# Gyro toy car, bee version

**What it is**
- A palm-sized push-along car shaped like a bee, which is also a spinning top.
- A child pushes it along the floor and lets go, and it runs on. Balanced on a point, it stays upright and turns.

**Who needs it**
- A toy company that supplies discount chains. The chains reopen the price every year, so there must be no hand work that grows dearer.

**Goals**
- One ordinary push, at 0.5 m/s, is enough to keep it standing upside down on its own top.
- It also stands and turns on top of another car, and carries up to four more (1.2 N).
- No battery and no motor.
- Yellow body, with a black face and black stripes that cannot wear off. The buyer prints the eyes and smile and paints the wings white.

**Limits**
- At most 55 x 55 mm in plan, 40 mm high and 35 g.
- Hard, smooth floors indoors.
- The child presses down with 20 N and pushes at up to 1.45 m/s.
- Toy safety to EN 71-1, with falls of 850 mm onto a hard floor.
- No finger may reach a fast-turning part.

**Fits with**
- Other cars of the same kind. The boxed set's cone will be drawn later to suit the car.

**Volume and price**
- 200,000 a year.
- Works price of 1.10 euros at most, tooling included.

**Maker**
- A toy moulder with a small metalware line.
- Its moulds open in one straight line, without side slides.
- Assembly is by hand with small bench presses; nothing may need adjusting or shimming.

---

## What one push has to store
The hand is the only source of energy. On 12 mm wheels, 0.5 m/s is 83 rad/s, or about 800 rpm. I estimate that the car needs about 2,400 rpm at its flywheel to stand upside down, which is still to be tested.

The charging load comes from the 20 N press. With half of it on the front axle and a friction of 0.8, the tyres slip at 8 N. On a 6 mm radius that is 48 mN m. A press wholly over the front axle would double this and the drive loads below, which have still to be worked out for that case.

## A flywheel that lies flat
A friction car usually has its flywheel on a cross axle. Its spin would then lie level and could not hold the car up on a point. This flywheel turns about the vertical line through the car's top and underside, so one rotor does both jobs.

The rotor is 28 mm across and 5.8 mm high, and nearly fills the dome above it. About 0.9 mm remains at its upper edge when the shaft has risen by its end float. Its mass sits in the rim, outside a 17 mm recess. At 6.8 g/cm³ its 2,620 mm³ weigh 17.8 g, with an inertia of 2.1e-6 kg m². A solid disc of that size would add a third to the rotor's mass for a tenth more inertia, and would take the 30 g car to about 36 g, over the limit.

The disc is pressed and sintered steel, with a reamed bore. Turning it from bar would cut away a quarter of the metal, which the price does not allow.

## Two steps up to 5.5 to 1
A single crown gear driving a nine-tooth pinion of module 0.4 would need 50 teeth and a diameter of 20 mm, on an axle 6 mm above the floor. Wheels of 22 mm would clear it, but they turn more slowly, so the ratio would have to grow to 10 to 1.

I split the step instead:
- **First stage:** 11 to 8 bevel teeth turn the drive from the axle to the vertical.
- **Second stage:** 36 to 9 spur teeth give 4 to 1.

An ordinary push then gives 4,400 rpm, 1.8 times the estimated need, and stores 0.22 J. With an even bevel pair it would be 3,200 rpm. A higher ratio makes the car hard to push: at 5.5 the flywheel feels like 1.8 kg at the tyres (2.1e-6 × (5.5/0.006)²), and at 8 it would feel like 3.7 kg.

| Axis | Torque at tyre slip | Speed at 1.45 m/s |
|---|---|---|
| Front axle | 48 mN m | 2,300 rpm |
| Compound gear | 35 mN m | 3,200 rpm |
| Flywheel | 8.7 mN m | 12,700 rpm |

The bevel teeth carry about 15 N (48 mN m over 3.15 mm). The crown gear is nylon with 30% glass. The compound gear is acetal, with thicker bevel teeth because it is softer. The flywheel pinion is nylon. I estimate 50 MPa at the crown gear's roots and 28 MPa at the bevel pinion's, to be tested.

The compound gear turns on a headed steel pin. Its tail is pressed into the gear cover and its head sits in a saddle of the chassis, so it is held at both ends. Held only from above, the 1.2 mm pin would see about 265 MPa from the bevel force (15 N × 3 mm).

## Bearings meant for a fall either way up
The shaft is 42CrMo4, headed, hardened and ground. Its 1.5 mm journals run in two brass cups with closed ends, because the thrust reverses when the toy is turned over. Two miniature ball bearings would take too much of a 1.10 euro price.

The upper cup reaches down into the flywheel's recess, which keeps the bearing close to the mass. A 3 mm shoulder above the flywheel's hub stops it in a fall on the car's top. At 12,700 rpm the rim runs at 18.6 m/s and sees about 2.4 MPa, which is negligible.

## Wheels, axles and a low belly
Only the front axle drives. Its acetal hubs carry TPE tyres of 80 Shore A, stretched over four lugs. The rear wheels only roll, so they are plain acetal without tyres, which saves two mouldings a car.

The axles are hardened 1.5 mm wire with straight knurls under the pressed-on pieces. With 5 N on a wheel 2.6 mm outside its bearing, an axle bends at 39 MPa. On the front axle the 15 N of tooth force, 6.2 mm from one bearing and 10.7 mm from the other, adds up to 59 N mm, or about 180 MPa. Hardened 42CrMo4 yields at about 900 MPa, but fatigue at the knurls is not worked out yet. The axles run directly in the ABS. The press alone puts 5 N on 1.35 × 1.1 mm, or 3.4 MPa, and at the front the tooth force adds to this while charging.

The slots open upward, so the mould needs no slides and the axles drop in. Tongues of the gear cover close them.

The crown gear needs a well that hangs to 0.8 mm above the floor. Under a full press the bearing play takes 0.05 mm and the tyres give an estimated 0.3 mm, which leaves about 0.45 mm.

## A peg above and a socket below
The dome ends in a 3.5 mm peg with a ball tip. The chassis has a socket 4.6 mm across, whose roof has a radius of 4 mm, so the ball, 1.75 mm in radius, rolls in it and does not bind. Peg, cups and socket share one line. Each bearing seat is formed on the same tool axis as the peg or socket beside it, so nothing needs adjusting. In a stack at least 1.5 mm remains between one car's shell and the underside of the next.

## Stripes without paint
Painted stripes wear, and each needs masking by hand. I use two skins instead. A black ABS dome closes the mechanism, and a yellow ABS shell over it has windows for the stripes and an open arch for the face. The raised wings bridge the windows and stiffen the shell.

Snap hooks would need undercuts. The shell is therefore placed by two studs and cemented to them and to two raised belts on the dome.

## How the hand's force reaches the wheels
The press goes from the shell through its studs and cemented skirt into the dome. If the studs carried it all, their ends would see about 8 MPa. The dome stands on the gear cover with two screw bosses and four ledges, and the cover bears on the axles. The rotor's bearings are not in this path.

## Putting it together
There are no cables or hoses. The only bought parts are two 1.7 × 8 tapping screws.

1. Press the cups into the chassis and the dome.
2. Build both axles and lay them in their slots.
3. Put the compound gear on its pin, press the pin into the cover, and fit the cover. Its dowels are unevenly placed, so it goes on one way only.
4. Lower the finished flywheel until its pinion passes through the cover into mesh.
5. Fit the dome and drive the screws from below.
6. Cement the shell on.

For service, the two screws release the dome and shell together.

## Check against the brief
- **Size:** met; 48.5 × 43.5 × 32.2 mm over feet and peg, within 55 × 55 × 40 mm.
- **Mass:** met by estimate, at 30 g against 35 g.
- **Standing after one push:** to be tested; 4,400 rpm against an estimated 2,400.
- **Running on when let go:** the flywheel then drives the front axle; how far is to be tested.
- **Turning on another car, with four more on top:** room met, with 1.5 mm left; balance, and wear of peg and socket under 1.2 N, to be tested.
- **20 N press:** met for the studs, at 8 MPa against about 40 MPa for ABS. Axle fatigue, the axle bearings with the tooth force added, and a press wholly over the front axle must be worked out before release; dome, gear cover, tooth roots, tyre squash and belly clearance to be tested.
- **1.45 m/s push:** met for the rotor's strength; bearing wear to be tested.
- **Falls and EN 71-1:** to be tested.
- **Fingers:** met for the flywheel and gears; the dome closes every window, and the gaps round the wheels are about 0.6 mm. The front wheels themselves can be touched while they turn at up to 2,300 rpm, so for them the limit is missed, and their safety is to be tested. Before release, the drive must be changed so that the flywheel lets go of the front axle whenever the car is off the floor, either way up. The model does not have this change yet: its flywheel is still permanently geared to the front axle. Still to be worked out are a coupling that the car's weight closes and a spring opens, since gravity alone would open it only one way up, and the room for its travel. The front axle cannot simply drop out of mesh, because the well leaves only 0.25 mm under the crown gear.
- **No battery or motor; lasting colours:** met.
- **Volume and tooling:** every moulding opens without slides; mould cavities and assembly time for 200,000 a year are still to be planned.
- **Price:** not costed. Before release, parts, tooling and hand assembly, cementing included, must be priced against 1.10 euros. Slide-free moulds, the sintered rotor, plain rear wheels and unpainted stripes serve it.

These weak spots stay open:
- There is no clutch, so a press above 20 N loads the teeth further. They need a proven reserve or a slipping clutch.
- The steel axles will wear the bare ABS they run in. If a life test shows too much play, the slots and the cover's tongues, which take the press, need acetal liners.
- The low belly will drag on carpet; the brief asks only for hard, smooth floors.
- If the spur centres spread by 0.15 mm, the contact ratio falls to an estimated 1.1. The tolerances have to be added up to show that they spread no further.

design.py (build123d, millimetres) builds the pieces and their assembly, and ends with product, the parts list, where each made piece names the folder of its shop programs. Its other words: bodies: what moves as one, the first standing still; joins: how the copies of a body hold; joints: a tree, each at 0 in the pose drawn; couples: gears, screws, belts and cables; rolls: how it runs on the floor; order: each copy with the way it comes from, and how far; show: about six seconds of the product at work; spins: how it spins; along: threaded on before the wire is fixed; carries: the load of its use; yearly: how many are made in a year; spec: the ratings, loads, sizes and flows of such a product; tolerances: datums, sizes and fits that matter, by piece.

FILE: design.py
"""Spinning toy car, bee version: a flywheel car that is also a spinning top.

The face looks toward -y. Pushing the car turns the front axle, whose crown gear spins the
flywheel up through a compound gear, 5.5 to 1 in all. Peg, flywheel and socket share the z axis.
The printed eyes and smile and the white paint on the wings are left off.
"""
from functools import cache
from math import acos, asin, atan, cos, degrees, pi, radians, sin, sqrt, tan

from build123d import *


DRAFT, PIN_DRAFT = 1, 0.5
SLOPE = tan(radians(DRAFT))
WALL, CASE_WALL = 1.0, 1.1  # CASE_WALL: the sides of the gear case, which carry the axles
LEAD_IN, ROOT_R = 0.3, 0.3
PRESS, KNURL_PRESS = 0.02, 0.01  # interference; less under the deep knurls, whose teeth carry the torque
BORE_BAND = 0.05  # plus or minus, on the moulded bores that take a knurl
FIT, SNUG = 0.1, 0.04  # room a side for the free fits; play of the locating fits
RUN_PLAY, CEMENT_GAP = 0.08, 0.06  # play of the gears' bearings; gap of the cemented faces
ON_FLOOR = (Align.CENTER, Align.CENTER, Align.MIN)

# Shell: a superellipse turned about z; the tail is plain
SHELL_R, SHELL_H, SHELL_BASE, FULLNESS = 22.5, 25.4, 3.2, 2.3
SHELL_WALL = 1.1
RIM_Z, HEM_Z = 5.8, 5.6  # lower edges of the black dome and of the shell
ARCH_Y, ARCH_LEAN, ARCH_ROUND = -12.5, 3, 0.6
STRIPES = [(-2.4, 3.5), (6.5, 10.8)]  # front and rear edge of each row of windows, on the centre line
STRIPE_BOW, STRIPE_REACH = 1.2, 23
SILL_Z, WINDOW_ROUND = 16, 0.35
WING_RISE = 0.25
WING = [(3.3, -3.4), (3.8, -5.8), (5.4, -6.7), (8.5, -5.6), (12, -3.1), (14.8, 0), (16.5, 3.6), (16.5, 7),
        (14.7, 9.9), (12, 11.3), (9.3, 10.9), (7.1, 8.6), (5.2, 4.6), (3.9, 0.4)]
FOOT_R, FOOT_LENGTH, FOOT_SINK = 4.9, 11.2, 0.3
FRONT_FOOT, REAR_FOOT = (20, -21.5), (20.4, 18.5)  # radius and bearing of the centre
FOOT_WALL, FOOT_BLEND, RIM_ROUND = 1.3, 0.6, 0.4
DIMPLE_R, DIMPLE_LENGTH, DIMPLE_DEPTH = 1.5, 6, 0.35
DIMPLE_RISE, DIMPLE_SHIFT, DIMPLE_SLANT = 38, 0.2, 18
STUD_D, STUD_X, STUD_Y, STUD_END_Z, STUD_ROOT_R = 2, 9.5, 2, 22.4, 0.25  # two studs place it on the dome

# Dome
SHELL_GAP = 0.3
DOME_INSET = SHELL_WALL + SHELL_GAP
PEG_D, PEG_TIP_Z, PEG_TAPER, PEG_BLEND = 3.5, 32.2, 2, 0.8
VAULT_Z, KEY_Y = 24.4, 18.6  # VAULT_Z: where the bosses and webs have run into the wall
UPPER_SEAT_Z, BRACE_TOE, BRACE_REACH = 19.8, 2.9, 7
BELT_FRONT, BELT_GAP, BELT_H = -9.5, 10, 4  # two raised belts, to which the shell's skirt is cemented
LEDGE_R, LEDGE_W, LEDGE_TURN = 18.2, 0.8, 20  # four ledges stand on the gear cover, fore and aft

# Axles and wheels
AXLE_D, AXLE_PLAY, SHAFT_CHAMFER = 1.5, 0.15, 0.2
WHEEL_D, WHEEL_W, WHEEL_X, WHEEL_ROUND = 12, 3.3, 9.4, 0.5  # WHEEL_X: the inner side
AXLE_Y, AXLE_Z = 9, WHEEL_D / 2
HUB_D, HUB_RECESS_D, HUB_RECESS, TYRE_ROUND = 7.4, 4.8, 0.6, 0.7
HUB_BOSS_D, HUB_BOSS = 4.4, 0.15
AXLE_LENGTH = 2 * (WHEEL_X + WHEEL_W - HUB_RECESS)  # the wheels are pressed on until the axle's ends meet flat anvils in their recesses
RIDGE_D, RIDGE_W, LUGS, LUG_ARC, LUG_FLANK = 8.2, 1.0, 4, 50, 40
AXLE_KNURLS = [(2, 7.4), (9.4, 11.9)]  # from the middle, at both ends: under the crown gear and the wheels
# The knurls are straight, 14 teeth in line that stand 0.07 proud; they are drawn plain
TYRE_STRETCH, TYRE_LEAD_IN = 0.3, 0.2
END_PLAY = 0.1  # between a gear and a thrust face

# First stage: straight bevel teeth, whose cones meet on the front axle; lengths count from there
CROWN_TEETH, BEVEL_TEETH, BEVEL_PRESSURE_ANGLE = 11, 8, 22.5
CROWN_TIP_CONE, BEVEL_TIP_CONE, ROOT_CLEARANCE = 60.5, 45, 4.5  # degrees
CROWN_SHARE, BEVEL_SHARE = 0.38, 0.48  # a tooth's share of the pitch; the softer pinion has the thicker teeth
CROWN_R, CROWN_NOSE, CROWN_TOE, CROWN_BACK = 4, 1.45, 1.55, 5.2
CROWN_HUB_D = 4
CROWN_HEEL, CROWN_STEP_D, CROWN_NOTCH_D = 4.6, 7, 1.1  # the back is stepped down behind the teeth
BEVEL_R, BEVEL_TOE = 4.2, 2.3

# Second stage: spur teeth, long enough to stay in mesh with all play taken up
MODULE, PRESSURE_ANGLE, SHIFT, BACKLASH, TIP_CLEARANCE = 0.4, 20, 0.6, 0.1, 0.15
PINION_TEETH, SPUR_TEETH = 9, 36
PINION_TIP_R, SPUR_TIP_R = 2.38, 7.46
SPUR_Z, SPUR_W = 10.4, 1.6
PIN_D, PIN_HEAD_D, PIN_HEAD_H = 1.2, 2.6, 1.25
PIN_Z = AXLE_Z + BEVEL_TOE - END_PLAY - PIN_HEAD_H

# Flywheel, with its mass in the rim
DISC_D, DISC_H, DISC_WEB, DISC_RECESS_D = 28, 5.8, 1.6, 17
DISC_HUB_D, DISC_HUB_H, DISC_BORE_D = 5, 4, 2
DISC_CHAMFER, DISC_LAND, DISC_ROOT_R = 0.5, 0.2, 0.5
FLYWHEEL_Z, ROTOR_PINION_Z = 14.3, 10.2
COLLAR_D, COLLAR_H = 4.9, 0.9
SHAFT_D, JOURNAL_D, PIVOT_D, SHAFT_FLOAT = 1.6, 1.5, 1, 0.4
SHOULDER_D, SHOULDER_H, SHAFT_CONE = 3, 0.5, 0.4
CUP_D, CUP_LENGTH, CUP_DEPTH = 3, 4.5, 2.3  # the cups and the gear pin have a light knurl, drawn plain

# Chassis
WELL_R = 5.2  # the belly round the crown gear
TUB_X, TUB_Y, TUB_Z, TUB_FLOOR, TUB_WALL = 9, AXLE_Y + WELL_R, 3.2, 1.2, 0.95
DECK_R, DECK_TOP, GATE_FLAT = 19.9, RIM_Z + WALL, 0.5
WHEEL_ROOM = 0.6
# The socket takes another car's peg or the cone; its roof is so flat that the peg's ball rolls in it
SOCKET_D, SOCKET_ROOF_R, SOCKET_Z, SOCKET_TOP, SOCKET_DRAFT = 4.6, 4, 1.8, 3.7, 5
SEAT_BOSS_D, LOWER_SEAT_Z, KEEL_REACH = 5, 9.7, 7
NOTCH_Z, TONGUE_GAP = 6.3, 0.15
SADDLE_D, SADDLE_TOP, SADDLE_X = 5.4, 8.1, 1.25  # SADDLE_X: the thrust face for the crown gear's nose
SCREW_X, SCREW_HOLE_D, HEAD_ROOM_D, HEAD_ROOM_H = 16.8, 2.1, 4, 1.6
SCREW_D, SCREW_LENGTH, SCREW_HEAD_D, SCREW_HEAD_H = 1.7, 8, 3.2, 1.4
SCREW_TIP_D, SCREW_POINT, SCREW_HEAD_ROUND = 0.3, 1.36, 0.55
CROSS_SPAN, CROSS_W, CROSS_DEPTH = 1.8, 0.4, 1.0
PILOT_D, PILOT_END_Z, SCREW_BOSS_D = 1.25, 15.5, 3.6  # the pilot widens to nearly 0.8 d where the screw bites
RIB = 1.0

# Gear cover
COVER_Z, COVER_Y, COVER_CORNER, THRUST_BOSS_D = 12.4, 18, 7, 3.6
COVER_TOP = COVER_Z + CASE_WALL
EAR_W, EAR_T, GUSSET_TOP = 4.6, 1.5, 2
EAR_TOP = DECK_TOP + EAR_T
LIP_R, LIP_W = 19.5, 16
DOWEL_D, DOWEL_X, DOWEL_LENGTH = 1.8, (-11.2, 12), 1.5  # unevenly placed, so that the cover fits one way only
TONGUE_W = 3.6
ROTOR_HOLE_D = 5.7

ARCH = Plane(origin=(0, ARCH_Y, HEM_Z), z_dir=(0, cos(radians(ARCH_LEAN)), -sin(radians(ARCH_LEAN))))
SHAFT_Z = LOWER_SEAT_Z - CUP_DEPTH
SHAFT_LENGTH = UPPER_SEAT_Z + CUP_DEPTH - SHAFT_FLOAT - SHAFT_Z
THRUST_Z = SPUR_Z + SPUR_W + END_PLAY
BEARING_D, BEARING_Z = AXLE_D + AXLE_PLAY, DECK_TOP - (AXLE_D + AXLE_PLAY) / 2
CROWN_END = TUB_X - CASE_WALL - END_PLAY
SCREWS = [(side * SCREW_X, 0) for side in (-1, 1)]
STUDS = [(side * STUD_X, STUD_Y) for side in (-1, 1)]
DOWELS = [(x, 0) for x in DOWEL_X]
RIB_Y = (EAR_W - RIB) / 2 - FIT


def dome_solid(inset, bottom):
    """The shell's outer form, made smaller all round by inset, from z = bottom up."""
    points = []
    for angle in (1, 6, 12, 20, 30, 40, 50, 60, 70, 80):
        c, s = cos(radians(angle)) ** (2 / FULLNESS), sin(radians(angle)) ** (2 / FULLNESS)
        normal = Vector(c ** (FULLNESS - 1) / SHELL_R, s ** (FULLNESS - 1) / SHELL_H).normalized()
        points.append(Vector(SHELL_R * c, SHELL_BASE + SHELL_H * s) - normal * inset)
    apex = Vector(0, SHELL_BASE + SHELL_H - inset)
    with BuildPart() as dome:
        with BuildSketch(Plane.YZ) as half:
            with BuildLine():
                Spline(*points, apex, tangents=[(-SLOPE, 1), (-1, 0)])
                Polyline(apex, (0, points[0].Y), points[0])
            make_face()
            split(bisect_by=Plane.XZ.offset(-bottom), keep=Keep.BOTTOM)
        revolve(half.sketch, Axis.Z)
    return dome.part


def blister(radius, length):
    """A spindle-shaped ellipsoid along y."""
    with BuildPart() as body:
        with BuildSketch(Plane.YZ):
            with BuildLine():
                half = EllipticalCenterArc((0, 0), length / 2, radius, start_angle=180, arc_size=180)
                Line(half @ 0, half @ 1)
            make_face()
        revolve(axis=Axis.Y)
    return body.part


def foot_places(*feet):
    return [Rot(0, 0, bearing) * Pos(radius, 0, HEM_Z - FOOT_SINK) for radius, turn in feet for bearing in (turn, 180 - turn)]


def post(diameter, start, end, draft=DRAFT):
    """A round boss that has this diameter at its free end and grows toward its start."""
    with BuildPart() as boss:
        with BuildSketch(Plane.XY.offset(end)):
            Circle(diameter / 2)
        extrude(amount=abs(end - start), dir=(0, 0, start - end), taper=-draft)
    return boss.part


def bore(diameter, mouth, floor, lead_in=LEAD_IN, draft=0):
    """A hole along z that has this diameter at its floor, with a chamfer at its mouth."""
    way = 1 if floor > mouth else -1
    mouth_r = diameter / 2 + abs(floor - mouth) * tan(radians(draft))
    with BuildPart() as hole:
        with BuildSketch(Plane.XZ):
            Polygon((0, mouth), (mouth_r + lead_in, mouth), (mouth_r, mouth + way * lead_in), (diameter / 2, floor), (0, floor), align=None)
        revolve(axis=Axis.Z)
    return hole.part


def rings_at(part, z, smallest, largest):
    """The round edges about the z axis at this height, between two radii."""
    return [e for e in part.edges().filter_by(GeomType.CIRCLE) if e.is_closed and (e.arc_center - Vector(0, 0, z)).length < 0.01 and smallest < e.radius < largest]


def stud_rims(part):
    """The edges in which the studs, or their holes, meet the vault."""
    vault = part.faces().filter_by(GeomType.REVOLUTION).sort_by(SortBy.AREA)[-1]
    return [e for e in vault.edges() if any((e @ 0.5 - Vector(x, y, (e @ 0.5).Z)).length < STUD_D for x, y in STUDS)]


def drafted_block(x0, x1, y0, y1, top, bottom):
    """A block that has these sizes at its top and narrows downward."""
    with BuildPart() as block:
        with BuildSketch(Plane.XY.offset(top)):
            with Locations((x0, y0)):
                Rectangle(x1 - x0, y1 - y0, align=Align.MIN)
        extrude(amount=top - bottom, dir=(0, 0, -1), taper=DRAFT)
    return block.part


def wing_pad(side):
    """One wing, as a solid column up to its raised face."""
    with BuildPart() as pad:
        for z, grow in ((SILL_Z - 1, 1.03), (PEG_TIP_Z, 0.98)):
            with BuildSketch(Plane.XY.offset(z)):
                with BuildLine():
                    Spline(*[(side * (STUD_X + (x - STUD_X) * grow), STUD_Y + (y - STUD_Y) * grow) for x, y in WING], periodic=True)
                make_face()
        loft()
        add(dome_solid(-WING_RISE, RIM_Z), mode=Mode.INTERSECT)
    return pad.part


@cache
def shell_body():
    """The outside of the shell, before it is hollowed."""
    with BuildPart() as body:
        add(dome_solid(0, HEM_Z - WALL).rotate(Axis.Z, 180))
        # The two stripes are open, so that the black dome shows
        for front, rear in STRIPES:
            with BuildSketch(Plane.XY.offset(SILL_Z)):
                with BuildLine():
                    fore = ThreePointArc((-STRIPE_REACH, front - STRIPE_BOW), (0, front), (STRIPE_REACH, front - STRIPE_BOW))
                    aft = ThreePointArc((-STRIPE_REACH, rear - STRIPE_BOW), (0, rear), (STRIPE_REACH, rear - STRIPE_BOW))
                    Line(fore @ 0, aft @ 0)
                    Line(fore @ 1, aft @ 1)
                make_face()
            extrude(amount=PEG_TIP_Z - SILL_Z, dir=(0, 0, 1), taper=-DRAFT, mode=Mode.SUBTRACT)
        fillet([e for e in body.edges() if e.bounding_box().min.Z > SILL_Z - 1 and e.bounding_box().size.Z > 5 and e.bounding_box().size.X > 5], WINDOW_ROUND)
        # Four feet, flat underneath
        with Locations(*foot_places(FRONT_FOOT, REAR_FOOT)):
            add(blister(FOOT_R, FOOT_LENGTH))
        split(bisect_by=Plane.XY.offset(HEM_Z))
        skin = body.faces().filter_by(GeomType.REVOLUTION).sort_by(SortBy.AREA)[-1]
        fillet([e for e in skin.edges() if HEM_Z + 1 < e.bounding_box().max.Z < SILL_Z - 1], FOOT_BLEND)
        # The arch round the face
        split(bisect_by=ARCH)
        fillet([e for e in body.faces().filter_by(ARCH)[0].edges() if e.geom_type != GeomType.LINE], ARCH_ROUND)
        fillet([e for e in body.faces().sort_by(Axis.Z)[0].edges() if e.geom_type != GeomType.LINE], RIM_ROUND)
        for place, side in zip(foot_places(FRONT_FOOT), (1, -1)):
            with Locations(place * Pos(0, side * DIMPLE_SHIFT, 0) * Rot(0, -DIMPLE_RISE, 0) * Pos(FOOT_R + DIMPLE_R - DIMPLE_DEPTH, 0, 0) * Rot(90 + side * DIMPLE_SLANT, 0, 0) * Rot(0, -90, 0)):
                add(blister(DIMPLE_R, DIMPLE_LENGTH), mode=Mode.SUBTRACT)
        add([wing_pad(1), wing_pad(-1)])
    return body.part


@cache
def shell_room():
    """The hollow of the shell and of its feet, less the two studs that place it on the dome."""
    with BuildPart() as room:
        add(dome_solid(SHELL_WALL, HEM_Z - WALL).rotate(Axis.Z, 180))
        with Locations(*foot_places(FRONT_FOOT, REAR_FOOT)):
            add(blister(FOOT_R - FOOT_WALL, FOOT_LENGTH - 2 * FOOT_WALL))
        split(bisect_by=Plane.XY.offset(HEM_Z - FOOT_SINK / 2))
        with BuildPart(mode=Mode.SUBTRACT) as studs:
            with Locations(*[(x, y, STUD_END_Z) for x, y in STUDS]):
                Cylinder(STUD_D / 2 - CEMENT_GAP, PEG_TIP_Z - STUD_END_Z, align=ON_FLOOR)
            chamfer(studs.edges().group_by(Axis.Z)[0], LEAD_IN)
        fillet(stud_rims(room), STUD_ROOT_R)
    return room.part


def make_shell():
    with BuildPart() as shell:
        add(shell_body())
        add(shell_room(), mode=Mode.SUBTRACT)
    return shell.part


@cache
def dome_body():
    """The outside of the black dome, with the peg, and the belts and holes that take the shell."""
    ball_z = PEG_TIP_Z - PEG_D / 2
    with BuildPart() as body:
        add(dome_solid(DOME_INSET, RIM_Z))
        fillet(body.faces().sort_by(Axis.Z)[0].edges(), RIM_ROUND)
        with BuildSketch(Plane.YZ):
            with BuildLine():
                ball = CenterArc((0, ball_z), PEG_D / 2, PEG_TAPER, 90 - PEG_TAPER)
                flank = PolarLine(ball @ 0, ball_z - VAULT_Z, PEG_TAPER - 90)
                Polyline(flank @ 1, (0, (flank @ 1).Y), ball @ 1)
            make_face()
        revolve(axis=Axis.Z)
        fillet([e for e in body.edges() if e.is_closed and VAULT_Z < e.center().Z < ball_z - 1], PEG_BLEND)
        with Locations(*[(x, y, STUD_END_Z) for x, y in STUDS]):
            Cylinder(STUD_D / 2, PEG_TIP_Z - STUD_END_Z, align=ON_FLOOR, mode=Mode.SUBTRACT)
        fillet(stud_rims(body), LEAD_IN)
        # The belts run from the front feet nearly to the tail
        with BuildPart():
            with BuildSketch(Plane.XY.offset(RIM_Z)):
                with Locations((0, BELT_FRONT)):
                    Rectangle(2 * SHELL_R, 2 * SHELL_R, align=(Align.CENTER, Align.MIN))
                Rectangle(BELT_GAP, 4 * SHELL_R, mode=Mode.SUBTRACT)
            extrude(amount=BELT_H, taper=DRAFT)
            add(dome_solid(SHELL_WALL + CEMENT_GAP, RIM_Z - WALL), mode=Mode.INTERSECT)
    return body.part


def brace():
    """A drafted web through the dome's axis, which widens up into the vault."""
    toe, top = UPPER_SEAT_Z + LEAD_IN, SHELL_BASE + SHELL_H - DOME_INSET
    with BuildPart() as web:
        for z, reach in ((toe, BRACE_TOE), (top, BRACE_REACH)):
            with BuildSketch(Plane.XY.offset(z)):
                Rectangle(2 * reach, RIB + 2 * (z - toe) * tan(radians(PIN_DRAFT)))
        loft(ruled=True)
    return web.part


@cache
def dome_room():
    """The hollow of the dome, less its bosses, webs, ledges and key, and the seat of the upper bearing cup under the peg."""
    with BuildPart() as room:
        add(dome_solid(DOME_INSET + WALL, RIM_Z - WALL).rotate(Axis.Z, 45))
        with Locations(*SCREWS):
            add(post(SCREW_BOSS_D, VAULT_Z, EAR_TOP, PIN_DRAFT), mode=Mode.SUBTRACT)
        with Locations(*STUDS):
            add(post(STUD_D + 2 * RIB, PEG_TIP_Z, STUD_END_Z - RIB), mode=Mode.SUBTRACT)
        vault = room.faces().filter_by(GeomType.REVOLUTION).sort_by(SortBy.AREA)[-1]
        fillet([e for e in vault.edges() if e.bounding_box().min.Z > STUD_END_Z and e.length > 1], ROOT_R)
        # The seat comes down close to the flywheel, and four braces hold it against a knock
        add(post(SEAT_BOSS_D, PEG_TIP_Z, UPPER_SEAT_Z, PIN_DRAFT), mode=Mode.SUBTRACT)
        add([brace().rotate(Axis.Z, turn) for turn in (-45, 45)], mode=Mode.SUBTRACT)
        # Webs tie the screw bosses to the wall; the ledges are level with the bosses; the key lets the chassis in one way only
        webs = [(turn, SCREW_X, RIB, EAR_TOP + LEAD_IN) for turn in (0, 180)]
        ledges = [(end + side * LEDGE_TURN, LEDGE_R, LEDGE_W, EAR_TOP) for end in (-90, 90) for side in (-1, 1)]
        for turn, reach, width, start in (*webs, *ledges, (90, KEY_Y, RIB, RIM_Z)):
            with BuildSketch(Plane.XY.offset(start).rotated((0, 0, turn))):
                with Locations((reach, 0)):
                    Rectangle(SHELL_R - reach, width, align=(Align.MIN, Align.CENTER))
            extrude(amount=VAULT_Z - start, taper=-PIN_DRAFT, mode=Mode.SUBTRACT)
        with Locations(*SCREWS):
            add(bore(PILOT_D, EAR_TOP, PILOT_END_Z, LEAD_IN / 2, PIN_DRAFT))
        add(bore(CUP_D - PRESS, UPPER_SEAT_Z, UPPER_SEAT_Z + CUP_LENGTH))
    return room.part


def make_dome():
    with BuildPart() as dome:
        add(dome_body())
        add(dome_room(), mode=Mode.SUBTRACT)
    return dome.part


def tub(skin, top):
    """The gear case under the deck, with the crown gear's well: skin 0 gives its outside, 1 its inside."""
    side, radius = TUB_X - skin * CASE_WALL, WELL_R - skin * TUB_WALL
    with BuildPart() as case:
        with BuildSketch(Plane.YZ):
            with Locations((0, AXLE_Z)):
                SlotCenterToCenter(2 * AXLE_Y, 2 * radius)
                Rectangle(2 * (AXLE_Y + radius), WELL_R, align=(Align.CENTER, Align.MIN))
        extrude(amount=TUB_X + 1, both=True)
        add(drafted_block(-side, side, -TUB_Y - 1, TUB_Y + 1, DECK_TOP, TUB_Z + skin * TUB_FLOOR), mode=Mode.INTERSECT)
        fillet(case.faces().sort_by(Axis.Z)[0].edges(), ROOT_R + (1 - skin) * WALL)
        with BuildPart():
            with Locations((0, -AXLE_Y, AXLE_Z)):
                Cylinder(radius, 2 * TUB_X + 2, rotation=(0, 90, 0))
            add(drafted_block(-side, -skin * (SADDLE_X + (SADDLE_TOP - DECK_TOP) * SLOPE), -TUB_Y - 1, 0, DECK_TOP, 0), mode=Mode.INTERSECT)
        split(bisect_by=Plane.XY.offset(top), keep=Keep.BOTTOM)
    return case.part


def socket():
    """A wide, drafted pocket under a shallow spherical roof."""
    eaves = SOCKET_TOP - SOCKET_ROOF_R + sqrt(SOCKET_ROOF_R ** 2 - SOCKET_D ** 2 / 4)
    mouth_r = SOCKET_D / 2 + (eaves - SOCKET_Z) * tan(radians(SOCKET_DRAFT))
    with BuildPart() as pocket:
        with BuildSketch(Plane.XZ):
            with BuildLine():
                roof = TangentArc((0, SOCKET_TOP), (SOCKET_D / 2, eaves), tangent=(1, 0))
                Polyline(roof @ 1, (mouth_r, SOCKET_Z), (0, SOCKET_Z), roof @ 0)
            make_face()
        revolve(axis=Axis.Z)
    return pocket.part


def key_way():
    """The notch for the dome's key."""
    with BuildSketch(mode=Mode.PRIVATE) as notch:
        with Locations((0, KEY_Y - 2 * FIT)):
            Rectangle(RIB + 4 * FIT, SHELL_R, align=(Align.CENTER, Align.MIN))
    return notch.sketch


def make_chassis():
    notch_w, notch_l = WHEEL_X + WHEEL_W + WHEEL_ROOM - TUB_X, WHEEL_D + 2 * WHEEL_ROOM
    socket_boss_d = SOCKET_D + 2 * CASE_WALL
    with BuildPart() as chassis:
        # Deck: it spigots into the dome, and is open for the wheels
        with BuildSketch(Plane.XY.offset(RIM_Z)) as deck:
            Circle(DECK_R)
            with GridLocations(2 * TUB_X + notch_w, 2 * AXLE_Y, 2, 2):
                Rectangle(notch_w, notch_l, mode=Mode.SUBTRACT)
            fillet([v for v in deck.vertices() if Vector(v.X, v.Y).length > DECK_R - FIT and abs(v.Y) > AXLE_Y], WALL / 2)
            add(key_way(), mode=Mode.SUBTRACT)
            # A flat keeps the gate's scar off the dome
            with Locations((0, GATE_FLAT - DECK_R)):
                Rectangle(DECK_R, WALL, align=(Align.CENTER, Align.MAX), mode=Mode.SUBTRACT)
        extrude(amount=WALL)
        add(tub(0, RIM_Z))
        add(post(socket_boss_d, TUB_Z + FIT, SOCKET_Z, SOCKET_DRAFT))
        # Rings shroud the screw heads, and ribs tie them to the tub
        with Locations(*SCREWS):
            add(post(HEAD_ROOM_D + 2 * RIB, RIM_Z, RIM_Z - HEAD_ROOM_H))
        with Locations(*[(sx * (TUB_X + SCREW_X - WALL) / 2, sy * RIB_Y, RIM_Z - HEAD_ROOM_H) for sx in (-1, 1) for sy in (-1, 1)]):
            Box(SCREW_X - TUB_X, TUB_FLOOR, HEAD_ROOM_H, align=ON_FLOOR)
        with Locations(*[(x, y, RIM_Z - HEAD_ROOM_H) for x, y in SCREWS]):
            Cylinder(HEAD_ROOM_D / 2, HEAD_ROOM_H, align=ON_FLOOR, mode=Mode.SUBTRACT)
            Cylinder(SCREW_HOLE_D / 2, HEAD_ROOM_H + WALL, align=ON_FLOOR, mode=Mode.SUBTRACT)
        # A hole places the gear cover, and a slot clocks it
        with BuildSketch(Plane.XY.offset(RIM_Z)):
            with Locations(DOWELS[0]):
                Circle(DOWEL_D / 2)
            with Locations(DOWELS[1]):
                SlotCenterToCenter(4 * FIT, DOWEL_D)
        extrude(amount=WALL, mode=Mode.SUBTRACT)
        add(tub(1, DECK_TOP), mode=Mode.SUBTRACT)
        # The seat of the lower bearing cup, in line with the socket, on a cross of ribs
        add(post(SEAT_BOSS_D, TUB_Z + TUB_FLOOR, LOWER_SEAT_Z))
        fillet(rings_at(chassis, TUB_Z + TUB_FLOOR, 0, SEAT_BOSS_D) + rings_at(chassis, TUB_Z, 0, socket_boss_d), ROOT_R)
        with BuildSketch(Plane.XY.offset(TUB_Z + TUB_FLOOR)):
            Rectangle(2 * TUB_X - CASE_WALL, CASE_WALL)
            Rectangle(CASE_WALL, 2 * KEEL_REACH)
            with Locations((0, TUB_WALL / 2 - TUB_Y)):
                Rectangle(CASE_WALL, WELL_R - SADDLE_D / 2, align=(Align.CENTER, Align.MIN))
        extrude(amount=DECK_TOP - TUB_Z - TUB_FLOOR)
        add(bore(CUP_D - PRESS, LOWER_SEAT_Z, LOWER_SEAT_Z - CUP_LENGTH), mode=Mode.SUBTRACT)
        add(socket(), mode=Mode.SUBTRACT)
        # The saddle straddles the front axle, stops the crown gear's nose and holds the head of the gear pin
        with BuildPart():
            with Locations((0, -AXLE_Y)):
                add(post(SADDLE_D, TUB_Z + TUB_FLOOR, SADDLE_TOP))
                add(bore(PIN_HEAD_D + SNUG, SADDLE_TOP, PIN_Z - FIT, LEAD_IN / 2), mode=Mode.SUBTRACT)
            add(drafted_block(-TUB_X, -SADDLE_X, -TUB_Y, 0, SADDLE_TOP, 0), mode=Mode.SUBTRACT)
            with BuildSketch(Plane.YZ):
                with Locations((-AXLE_Y, SADDLE_TOP)):
                    SlotCenterToCenter(2 * (SADDLE_TOP - BEARING_Z), BEARING_D + 2 * FIT, rotation=90)
            extrude(amount=SADDLE_D, both=True, mode=Mode.SUBTRACT)
        # Slots guide the axles, under notches for the cover's tongues
        with BuildSketch(Plane.YZ.offset(TUB_X - CASE_WALL - FIT), Plane.YZ.offset(-TUB_X - FIT)):
            with Locations((-AXLE_Y, DECK_TOP), (AXLE_Y, DECK_TOP)):
                SlotCenterToCenter(BEARING_D, BEARING_D, rotation=90)
                Rectangle(TONGUE_W + 4 * FIT, 2 * (DECK_TOP - NOTCH_Z))
        extrude(amount=CASE_WALL + 2 * FIT, mode=Mode.SUBTRACT)
    return chassis.part


def cover_solid(inset):
    with BuildPart() as solid:
        with BuildSketch(Plane.XY.offset(DECK_TOP)):
            RectangleRounded(2 * (TUB_X - inset), 2 * (COVER_Y - inset), COVER_CORNER - inset)
        extrude(amount=COVER_TOP - inset - DECK_TOP, taper=DRAFT)
        fillet(solid.edges().group_by(Axis.Z)[-1], 1.5 * WALL - inset)
    return solid.part


def ear_gussets():
    """Two ribs carry each ear from the cover's side wall."""
    root, toe, top = TUB_X - WALL / 2, SCREW_X - SCREW_BOSS_D / 2 - FIT, COVER_Z - WALL / 2
    with BuildPart() as ribs:
        for z, reach in ((EAR_TOP, toe), (top, TUB_X + GUSSET_TOP)):
            with BuildSketch(Plane.XY.offset(z)):
                with Locations((root, RIB_Y)):
                    Rectangle(reach - root, RIB + (top - z) * 2 * SLOPE, align=(Align.MIN, Align.CENTER))
        loft(ruled=True)
        mirror(about=Plane.XZ)
        mirror(about=Plane.YZ)
    return ribs.part


def make_gear_cover():
    with BuildPart() as cover:
        add(cover_solid(0))
        # Lips carry the dome's ledges, and so lead the hand's force to the axles; ears are clamped between the deck and the dome's bosses
        with BuildSketch(Plane.XY.offset(DECK_TOP)):
            Circle(LIP_R)
            Rectangle(LIP_W, 2 * SHELL_R, mode=Mode.INTERSECT)
            add(key_way(), mode=Mode.SUBTRACT)
            SlotCenterToCenter(2 * SCREW_X, EAR_W)
            with Locations(*SCREWS):
                Circle(SCREW_HOLE_D / 2, mode=Mode.SUBTRACT)
        extrude(amount=EAR_T)
        add(ear_gussets())
        add(cover_solid(CASE_WALL), mode=Mode.SUBTRACT)
        with Locations(*[(x, y, DECK_TOP - DOWEL_LENGTH) for x, y in DOWELS]):
            Cylinder((DOWEL_D - SNUG) / 2, DOWEL_LENGTH, align=ON_FLOOR)
        chamfer(cover.edges().group_by(Axis.Z)[0], LEAD_IN)
        # Hollowed tongues shut the slots and bear on the axles
        with Locations(*[(sx * (TUB_X - CASE_WALL / 2), sy * AXLE_Y, NOTCH_Z + TONGUE_GAP) for sx in (-1, 1) for sy in (-1, 1)]):
            Box(CASE_WALL, TONGUE_W, DECK_TOP - NOTCH_Z - TONGUE_GAP, align=ON_FLOOR)
        with Locations((0, -AXLE_Y, BEARING_Z), (0, AXLE_Y, BEARING_Z)):
            Cylinder(BEARING_D / 2, 2 * TUB_X + 2, rotation=(0, 90, 0), mode=Mode.SUBTRACT)
        # The gear pin is pressed in until it is flush with the top; the flywheel's pinion passes behind it
        with Locations((0, -AXLE_Y)):
            add(post(THRUST_BOSS_D, COVER_Z, THRUST_Z))
            add(bore(PIN_D - PRESS, THRUST_Z, COVER_TOP, LEAD_IN / 2), mode=Mode.SUBTRACT)
        with Locations((0, 0, COVER_Z)):
            Cylinder(ROTOR_HOLE_D / 2, CASE_WALL, align=ON_FLOOR, mode=Mode.SUBTRACT)
    return cover.part


def tooth_ring(teeth, base_r, tip_r, root_r, flank, turn):
    """A ring of teeth with round roots. flank gives half a tooth's angle at a radius; the first tooth points along turn."""
    def at(radius, angle):
        return Vector(radius, 0).rotate(Axis.Z, angle)

    step, half = 360 / teeth, flank(base_r)
    foot_r = root_r / (1 - 0.8 * sin(radians(step / 2 - half)))
    with BuildSketch(mode=Mode.PRIVATE) as outline:
        with BuildLine():
            for middle in (turn + k * step for k in range(teeth)):
                for side in (-1, 1):
                    # One arc stands for each involute flank
                    ThreePointArc(*[at(r, middle + side * flank(r)) for r in (base_r, (2 * base_r + tip_r) / 3, tip_r)])
                    if foot_r < base_r:
                        Line(at(foot_r, middle + side * half), at(base_r, middle + side * half))
                Line(at(tip_r, middle - flank(tip_r)), at(tip_r, middle + flank(tip_r)))
                ThreePointArc(at(min(foot_r, base_r), middle + half), at(root_r, middle + step / 2), at(min(foot_r, base_r), middle + step - half))
        make_face()
    return outline.sketch


def spur_outline(teeth, shift, tip_r, mate_tip_r, backlash, turn):
    alpha, pitch_r = radians(PRESSURE_ANGLE), MODULE * teeth / 2
    base_r = pitch_r * cos(alpha)
    half = (MODULE * (pi / 2 + 2 * shift * tan(alpha)) - backlash) / (2 * pitch_r) + tan(alpha) - alpha

    def flank(radius):
        roll = acos(base_r / radius)
        return degrees(half - tan(roll) + roll)

    return tooth_ring(teeth, base_r, tip_r, AXLE_Y - mate_tip_r - TIP_CLEARANCE, flank, turn)


def bevel_teeth(teeth, mate_teeth, tip_cone, mate_tip_cone, share, toe, heel, radius, turn):
    """Straight bevel teeth with their apex at the origin, from z = toe to z = heel, cut down to a cylinder."""
    pitch = atan(teeth / mate_teeth)
    base = asin(sin(pitch) * cos(radians(BEVEL_PRESSURE_ANGLE)))
    cones = (base, radians(tip_cone), radians(90 - mate_tip_cone - ROOT_CLEARANCE))

    def involute(cone):
        return acos(min(cos(cone) / cos(base), 1)) / sin(base) - acos(min(tan(base) / tan(cone), 1))

    with BuildPart() as bevel:
        for z in (toe, heel):
            with BuildSketch(Plane.XY.offset(z)):
                add(tooth_ring(teeth, *[z * tan(cone) for cone in cones], lambda r: degrees(share * pi / teeth + involute(pitch) - involute(atan(r / z))), turn))
        loft(ruled=True)
        Cylinder(radius, 2 * heel + 1, rotation=(0, 0, turn), mode=Mode.INTERSECT)
    return bevel.part


def make_compound_gear():
    """z = 0 lies on the front axle. The wheel shrouds the heels of the bevel teeth."""
    heel = SPUR_Z - AXLE_Z
    with BuildPart() as gear:
        add(bevel_teeth(BEVEL_TEETH, CROWN_TEETH, BEVEL_TIP_CONE, CROWN_TIP_CONE, BEVEL_SHARE, BEVEL_TOE, heel, BEVEL_R, 180))
        with BuildSketch(Plane.XY.offset(heel)):
            add(spur_outline(SPUR_TEETH, -SHIFT, SPUR_TIP_R, PINION_TIP_R, BACKLASH, 180 / SPUR_TEETH))
        extrude(amount=SPUR_W)
        add(bore(PIN_D + RUN_PLAY, BEVEL_TOE, heel + SPUR_W, LEAD_IN / 3), mode=Mode.SUBTRACT)
    return gear.part


def make_flywheel_pinion():
    length = FLYWHEEL_Z - ROTOR_PINION_Z
    with BuildPart() as pinion:
        extrude(spur_outline(PINION_TEETH, SHIFT, PINION_TIP_R, SPUR_TIP_R, 0, -90), length - COLLAR_H, dir=(0, 0, 1))
        with Locations((0, 0, length - COLLAR_H)):
            Cylinder(COLLAR_D / 2, COLLAR_H, align=ON_FLOOR)
        add(bore(SHAFT_D - KNURL_PRESS, length, 0), mode=Mode.SUBTRACT)
    return pinion.part


def make_crown_gear():
    """z = 0 lies on the compound gear's axis. Nose and hub run between two faces of the chassis, so its own length sets the depth of the mesh."""
    with BuildPart() as crown:
        add(bevel_teeth(CROWN_TEETH, BEVEL_TEETH, CROWN_TIP_CONE, BEVEL_TIP_CONE, CROWN_SHARE, CROWN_TOE, CROWN_HEEL, CROWN_R, 180 / CROWN_TEETH))
        # The step keeps the gate's scar off the well and the wheel above; one tooth gap runs through to it, for the steel under the gate
        add(post(CROWN_STEP_D, CROWN_HEEL, CROWN_BACK))
        with Locations(((CROWN_STEP_D + CROWN_NOTCH_D) / 2 + FIT / 2, 0)):
            Cylinder(CROWN_NOTCH_D / 2, CROWN_HEEL, align=ON_FLOOR, mode=Mode.SUBTRACT)
        add(post(CROWN_HUB_D, CROWN_BACK - WALL, CROWN_NOSE))
        add(post(CROWN_HUB_D, CROWN_BACK, CROWN_END))
        fillet(rings_at(crown, CROWN_BACK, 0, CROWN_STEP_D / 2 - FIT), ROOT_R)
        add(bore(AXLE_D - KNURL_PRESS, CROWN_NOSE, CROWN_END), mode=Mode.SUBTRACT)
    return crown.part


def wheel_centre(outer_d):
    """A solid wheel from its inner side, z = 0, with a boss that keeps it off the chassis."""
    with BuildPart() as wheel:
        Cylinder(outer_d / 2, WHEEL_W, align=ON_FLOOR)
        add(post(HUB_BOSS_D, 0, -HUB_BOSS))
        add(post(HUB_RECESS_D, WHEEL_W, WHEEL_W - HUB_RECESS, 10 * DRAFT), mode=Mode.SUBTRACT)
        fillet(rings_at(wheel, WHEEL_W - HUB_RECESS, 0, outer_d / 2), ROOT_R)
        add(bore(AXLE_D - KNURL_PRESS, -HUB_BOSS, WHEEL_W, LEAD_IN / 2), mode=Mode.SUBTRACT)
    return wheel.part


def lugs():
    """The broken ridge round a hub, which keeps the tyre on and keys it."""
    height = (RIDGE_D - HUB_D) / 2 + TYRE_STRETCH
    with BuildPart() as lug:
        with BuildSketch(Plane.XZ):
            with Locations((RIDGE_D / 2, WHEEL_W / 2)):
                Trapezoid(RIDGE_W + 2 * height * tan(radians(LUG_FLANK)), height, 90 - LUG_FLANK, rotation=-90, align=(Align.CENTER, Align.MAX))
        revolve(axis=Axis.Z, revolution_arc=LUG_ARC)
    return [lug.part.rotate(Axis.Z, k * 360 / LUGS - LUG_ARC / 2) for k in range(LUGS)]


def make_hub():
    with BuildPart() as hub:
        add(wheel_centre(HUB_D))
        add(lugs())
    return hub.part


def make_tyre():
    """80 Shore A, so that a hard press does not bring the belly down to the floor."""
    with BuildPart() as tyre:
        with BuildSketch(Plane.XZ) as section:
            with Locations(((HUB_D - TYRE_STRETCH) / 2, 0)):
                Rectangle((WHEEL_D - HUB_D + TYRE_STRETCH) / 2, WHEEL_W, align=Align.MIN)
            fillet(section.vertices().group_by(Axis.X)[-1], TYRE_ROUND)
            chamfer(section.vertices().group_by(Axis.X)[0], TYRE_LEAD_IN)
        revolve(axis=Axis.Z)
        add(lugs(), mode=Mode.SUBTRACT)
    return tyre.part


def make_rear_wheel():
    # Moulded in one piece, without a tyre
    with BuildPart() as wheel:
        add(wheel_centre(WHEEL_D))
        # Cored out from the inner side
        with BuildSketch():
            Circle(WHEEL_D / 2 - CASE_WALL)
            Circle(HUB_BOSS_D / 2 + FIT, mode=Mode.SUBTRACT)
        extrude(amount=WHEEL_W - HUB_RECESS - WALL, taper=DRAFT, mode=Mode.SUBTRACT)
        fillet(rings_at(wheel, WHEEL_W - HUB_RECESS - WALL, 0, WHEEL_D / 2), ROOT_R)
        fillet(wheel.edges().filter_by(GeomType.CIRCLE).group_by(SortBy.RADIUS)[-1], WHEEL_ROUND)
    return wheel.part


def make_axle():
    with BuildPart() as axle:
        Cylinder(AXLE_D / 2, AXLE_LENGTH)
        chamfer(axle.edges().filter_by(GeomType.CIRCLE), SHAFT_CHAMFER)
    return axle.part


def shaft_profile(journal_d, seat_d):
    """The flywheel shaft's half section: lower journal, pinion's seat, flywheel's seat, shoulder and upper journal."""
    pinion, seat = ROTOR_PINION_Z - SHAFT_Z, FLYWHEEL_Z - SHAFT_Z
    shoulder, point = seat + DISC_HUB_H, (journal_d - PIVOT_D) / 2
    steps = [(0, 0), (PIVOT_D, 0), (journal_d, point), (journal_d, pinion), (SHAFT_D, pinion), (SHAFT_D, seat), (seat_d, seat + SHAFT_CONE),
             (seat_d, shoulder), (SHOULDER_D, shoulder), (SHOULDER_D, shoulder + SHOULDER_H), (journal_d, shoulder + SHOULDER_H + SHAFT_CONE),
             (journal_d, SHAFT_LENGTH - point), (PIVOT_D, SHAFT_LENGTH), (0, SHAFT_LENGTH)]
    return [(d / 2, z) for d, z in dict.fromkeys(steps)]


def make_flywheel_shaft():
    """The flywheel is pressed up against the shoulder, which holds it in a fall on the peg, and the pinion against the flywheel."""
    with BuildPart() as shaft:
        with BuildSketch(Plane.XZ):
            Polygon(*shaft_profile(JOURNAL_D, DISC_BORE_D + PRESS), align=None)
        revolve(axis=Axis.Z)
    return shaft.part


def flywheel_blank():
    """Each edge of the rim has a chamfer that ends in a land, for the punches."""
    edge, face = DISC_D / 2 - DISC_LAND, DISC_D / 2 - DISC_LAND - DISC_CHAMFER
    with BuildPart() as disc:
        with BuildSketch(Plane.XZ) as section:
            Polygon((0, 0), (face, 0), (edge, DISC_CHAMFER), (DISC_D / 2, DISC_CHAMFER), (DISC_D / 2, DISC_H - DISC_CHAMFER), (edge, DISC_H - DISC_CHAMFER), (face, DISC_H),
                    (DISC_RECESS_D / 2, DISC_H), (DISC_RECESS_D / 2, DISC_WEB), (DISC_HUB_D / 2, DISC_WEB), (DISC_HUB_D / 2, DISC_HUB_H), (0, DISC_HUB_H), align=None)
            fillet(section.vertices().filter_by_position(Axis.Y, DISC_WEB - FIT, DISC_WEB + FIT), DISC_ROOT_R)
        revolve(axis=Axis.Z)
    return disc.part


def make_flywheel_disc():
    with BuildPart() as disc:
        add(flywheel_blank())
        add(bore(DISC_BORE_D, DISC_HUB_H, 0), mode=Mode.SUBTRACT)
    return disc.part


def cup_profile():
    """The bearing cup's half section, from its closed end at z = 0."""
    outer, inner, floor = CUP_D / 2, (JOURNAL_D + RUN_PLAY) / 2, CUP_LENGTH - CUP_DEPTH
    return [(0, 0), (outer - SHAFT_CHAMFER, 0), (outer, SHAFT_CHAMFER), (outer, CUP_LENGTH), (inner + LEAD_IN, CUP_LENGTH), (inner, CUP_LENGTH - LEAD_IN), (inner, floor), (0, floor)]


def make_bearing_cup():
    """It takes the shaft's end, and spreads the blow of a fall over the plastic behind it."""
    with BuildPart() as cup:
        with BuildSketch(Plane.XZ):
            Polygon(*cup_profile(), align=None)
        revolve(axis=Axis.Z)
    return cup.part


def make_gear_pin():
    with BuildPart() as pin:
        Cylinder(PIN_HEAD_D / 2, PIN_HEAD_H, align=ON_FLOOR)
        fillet(pin.edges().filter_by(GeomType.CIRCLE), SHAFT_CHAMFER)
        Cylinder(PIN_D / 2, COVER_TOP - PIN_Z, align=ON_FLOOR)
        chamfer(pin.edges().group_by(Axis.Z)[-1], SHAFT_CHAMFER)
    return pin.part


def make_screw():
    """Pan-head tapping screw 1.7 x 8, cross recess PH0."""
    with BuildPart() as screw:
        Cylinder(SCREW_HEAD_D / 2, SCREW_HEAD_H, align=ON_FLOOR)
        fillet(screw.edges().group_by(Axis.Z)[-1], SCREW_HEAD_ROUND)
        with Locations((0, 0, SCREW_POINT - SCREW_LENGTH)):
            Cylinder(SCREW_D / 2, SCREW_LENGTH - SCREW_POINT, align=ON_FLOOR)
        with Locations((0, 0, -SCREW_LENGTH)):
            Cone(SCREW_TIP_D / 2, SCREW_D / 2, SCREW_POINT, align=ON_FLOOR)
        for turn in (0, 90):
            with BuildSketch(Plane.XZ.rotated((0, 0, turn))):
                with Locations((0, SCREW_HEAD_H)):
                    Trapezoid(CROSS_SPAN, CROSS_DEPTH, 60, rotation=180, align=(Align.CENTER, Align.MIN))
            extrude(amount=CROSS_W / 2, both=True, mode=Mode.SUBTRACT)
    return screw.part


def wheel_places(y):
    return [Pos(side * WHEEL_X, y, AXLE_Z) * Rot(0, side * 90, 0) for side in (-1, 1)]


if __name__ == "__main__":
    axle, hub, tyre, rear_wheel = make_axle(), make_hub(), make_tyre(), make_rear_wheel()
    cup, screw = make_bearing_cup(), make_screw()
    assembly = Compound(children=[
        Location() * make_chassis(),  # Chassis-1
        Location() * make_gear_cover(),  # Gear cover-1
        Location() * make_dome(),  # Dome-1
        Location() * make_shell(),  # Shell-1
        *[Pos(0, y, AXLE_Z) * Rot(0, 90, 0) * axle for y in (-AXLE_Y, AXLE_Y)],  # Axle
        *[place * hub for place in wheel_places(-AXLE_Y)],  # Hub
        *[place * tyre for place in wheel_places(-AXLE_Y)],  # Tyre
        *[place * rear_wheel for place in wheel_places(AXLE_Y)],  # Rear wheel
        Pos(0, -AXLE_Y, AXLE_Z) * Rot(0, -90, 0) * make_crown_gear(),  # Crown gear-1
        Pos(0, -AXLE_Y, PIN_Z) * make_gear_pin(),  # Gear pin-1
        Pos(0, -AXLE_Y, AXLE_Z) * make_compound_gear(),  # Compound gear-1
        Pos(0, 0, SHAFT_Z) * make_flywheel_shaft(),  # Flywheel shaft-1
        Pos(0, 0, ROTOR_PINION_Z) * make_flywheel_pinion(),  # Flywheel pinion-1
        Pos(0, 0, FLYWHEEL_Z) * make_flywheel_disc(),  # Flywheel disc-1
        Pos(0, 0, LOWER_SEAT_Z - CUP_LENGTH) * cup,  # Bearing cup-1
        Pos(0, 0, UPPER_SEAT_Z + CUP_LENGTH) * Rot(180, 0, 0) * cup,  # Bearing cup-2
        *[Pos(x, y, RIM_Z) * Rot(180, 0, 0) * screw for x, y in SCREWS],  # Screw
    ])

UP, DOWN, LEFT, RIGHT = [0, 0, 1], [0, 0, -1], [-1, 0, 0], [1, 0, 0]

# There are no electrics and no motor: the hand charges the flywheel through the front wheels.
product = {
    "name": "Spinning toy car, bee",
    "yearly": 200000,  # an estimate
    "pieces": {
        "Shell": {"folder": "shell", "material": "ABS", "finish": "#f2d21e plastic"},
        "Dome": {"folder": "dome", "material": "ABS", "finish": "#17171a plastic"},
        "Chassis": {"folder": "chassis", "material": "ABS", "finish": "#17171a plastic"},
        "Gear cover": {"folder": "gear_cover", "material": "ABS", "finish": "#17171a plastic"},
        "Hub": {"folder": "hub", "material": "acetal (POM)", "finish": "#a4a4a2 plastic"},
        "Tyre": {"folder": "tyre", "material": "TPE", "finish": "black rubber"},
        "Rear wheel": {"folder": "rear_wheel", "material": "acetal (POM)", "finish": "#17171a plastic"},
        "Crown gear": {"folder": "crown_gear", "material": "PA6-GF30", "finish": "#ece6d2 plastic"},
        "Compound gear": {"folder": "compound_gear", "material": "acetal (POM)", "finish": "white plastic"},
        "Flywheel pinion": {"folder": "flywheel_pinion", "material": "PA6", "finish": "#ece6d2 plastic"},
        "Axle": {"folder": "axle", "material": "alloy steel 42CrMo4", "finish": "nickel"},
        "Gear pin": {"folder": "gear_pin", "material": "cold-heading steel C10C", "finish": "nickel"},
        "Flywheel shaft": {"folder": "flywheel_shaft", "material": "alloy steel 42CrMo4", "finish": "steel"},
        "Flywheel disc": {"folder": "flywheel_disc", "material": "sintered steel", "finish": "blackened steel"},
        "Bearing cup": {"folder": "bearing_cup", "material": "brass C260", "finish": "brass"},
        "Screw": {"bought": "TAPPING 1.7x8"},
    },
    "bodies": {
        "body": ["Chassis-1", "Gear cover-1", "Dome-1", "Shell-1", "Gear pin-1", "Bearing cup-1", "Bearing cup-2", "Screw-1", "Screw-2"],
        "front wheels": ["Axle-1", "Crown gear-1", "Hub-1", "Hub-2", "Tyre-1", "Tyre-2"],
        "rear wheels": ["Axle-2", "Rear wheel-1", "Rear wheel-2"],
        "compound gear": ["Compound gear-1"],
        "flywheel": ["Flywheel shaft-1", "Flywheel pinion-1", "Flywheel disc-1"],
    },
    "joins": [
        ["Shell-1", "Dome-1", "glue"],  # solvent cement on the two belts and the two studs
        ["Gear pin-1", "Gear cover-1", "press"],
        ["Bearing cup-1", "Chassis-1", "press"],
        ["Bearing cup-2", "Dome-1", "press"],
        ["Crown gear-1", "Axle-1", "press"],
        *[[f"Hub-{k}", "Axle-1", "press"] for k in (1, 2)],
        *[[f"Tyre-{k}", f"Hub-{k}", "press"] for k in (1, 2)],  # stretched on, and keyed by the lugs
        *[[f"Rear wheel-{k}", "Axle-2", "press"] for k in (1, 2)],
        *[[name, "Flywheel shaft-1", "press"] for name in ("Flywheel pinion-1", "Flywheel disc-1")],
    ],
    "joints": [
        {"name": "front axle", "type": "hinge", "on": "body", "moves": "front wheels", "at": [0, -AXLE_Y, AXLE_Z], "axis": RIGHT},
        {"name": "compound gear", "type": "hinge", "on": "body", "moves": "compound gear", "at": [0, -AXLE_Y, SPUR_Z], "axis": UP},
        {"name": "flywheel", "type": "hinge", "on": "body", "moves": "flywheel", "at": [0, 0, FLYWHEEL_Z], "axis": UP},
        {"name": "rear axle", "type": "hinge", "on": "body", "moves": "rear wheels", "at": [0, AXLE_Y, AXLE_Z], "axis": RIGHT},
    ],
    # The train works both ways: once the car is let go, the flywheel drives the front axle
    "couples": [
        {"follows": "compound gear", "drive": "front axle", "ratio": CROWN_TEETH / BEVEL_TEETH, "between": ["Compound gear-1", "Crown gear-1"]},
        {"follows": "flywheel", "drive": "compound gear", "ratio": -SPUR_TEETH / PINION_TEETH, "between": ["Flywheel pinion-1", "Compound gear-1"]},
    ],
    "rolls": {"along": [0, -1, 0], "wheels": [["front axle", "Tyre-1"], ["rear axle", "Rear wheel-1"]]},
    # It spins with its wheels off the floor: the socket on a cone or another car's peg, or upside down on its own peg.
    "spins": {"axis": UP, "at": [0, 0, SOCKET_TOP]},
    "order": [
        {"put": ["Chassis-1"]},
        {"put": ["Bearing cup-1"], "from": UP, "travel": 6},
        {"group": "near wheel", "steps": [{"put": ["Hub-1"]}, {"put": ["Tyre-1"], "from": LEFT, "travel": 6}]},
        {"group": "far wheel", "steps": [{"put": ["Hub-2"]}, {"put": ["Tyre-2"], "from": RIGHT, "travel": 6}]},
        {"group": "front axle", "steps": [
            {"put": ["Axle-1"]},
            {"put": ["Crown gear-1"], "from": LEFT, "travel": 12},
            {"put": ["@near wheel"], "from": LEFT, "travel": 6},
            {"put": ["@far wheel"], "from": RIGHT, "travel": 6}]},
        {"put": ["@front axle"], "from": UP, "travel": 14},
        {"group": "rear axle", "steps": [
            {"put": ["Axle-2"]},
            {"put": ["Rear wheel-1"], "from": LEFT, "travel": 6},
            {"put": ["Rear wheel-2"], "from": RIGHT, "travel": 6}]},
        {"put": ["@rear axle"], "from": UP, "travel": 14},
        {"group": "gear cover", "steps": [
            {"put": ["Gear pin-1"]},
            {"put": ["Compound gear-1"], "from": UP, "travel": 8},  # teeth and bearings get a trace of grease, which is not drawn
            {"put": ["Gear cover-1"], "from": UP, "travel": 10}]},
        {"put": ["@gear cover"], "from": UP, "travel": 10},
        {"group": "flywheel", "steps": [
            {"put": ["Flywheel shaft-1"]},
            {"put": ["Flywheel disc-1"], "from": DOWN, "travel": 14},
            {"put": ["Flywheel pinion-1"], "from": DOWN, "travel": 9}]},
        {"put": ["@flywheel"], "from": UP, "travel": 10},
        {"group": "dome", "steps": [{"put": ["Dome-1"]}, {"put": ["Bearing cup-2"], "from": DOWN, "travel": 20}]},
        {"put": ["@dome"], "from": UP, "travel": 26},
        {"put": ["Screw-1", "Screw-2"], "from": DOWN, "travel": 15},
        {"put": ["Shell-1"], "from": UP, "travel": 28},
    ],
    "show": [
        {"move": {"roll": -40}, "seconds": 1.5},
        {"move": {"roll": 60}, "seconds": 2},
        {"move": {"spin": 720}, "seconds": 2.5},
    ],
    "carries": [
        {"on": ["Shell-1"], "newtons": 20},  # a child bears down while charging the flywheel
        {"on": ["Dome-1"], "newtons": 1.2},  # four more cars, stacked on the peg
    ],
    "tolerances": {name: {"features": [{"at": at, "size": [-BORE_BAND, BORE_BAND]}]} for name, at in (
        ("Dome", [0, 0, UPPER_SEAT_Z + CUP_DEPTH]), ("Chassis", [0, 0, SHAFT_Z]), ("Gear cover", [0, -AXLE_Y, COVER_Z]),
        ("Hub", [0, 0, WHEEL_W / 2]), ("Rear wheel", [0, 0, WHEEL_W / 2]), ("Crown gear", [0, 0, CROWN_BACK]), ("Flywheel pinion", [0, 0, COLLAR_H]))},
    "spec": {
        "size": [45, 45, 35],
        "grams": 30,  # an estimate
        "use": "toy", "drop_mm": 850,
        "rpm": 12700,  # the flywheel, at a hard push of 1.45 m/s
        "loads": [{"joint": "front axle", "newton_metres": 0.048}],  # where the tyres slip under 20 N; no clutch limits a harder press
    },
}
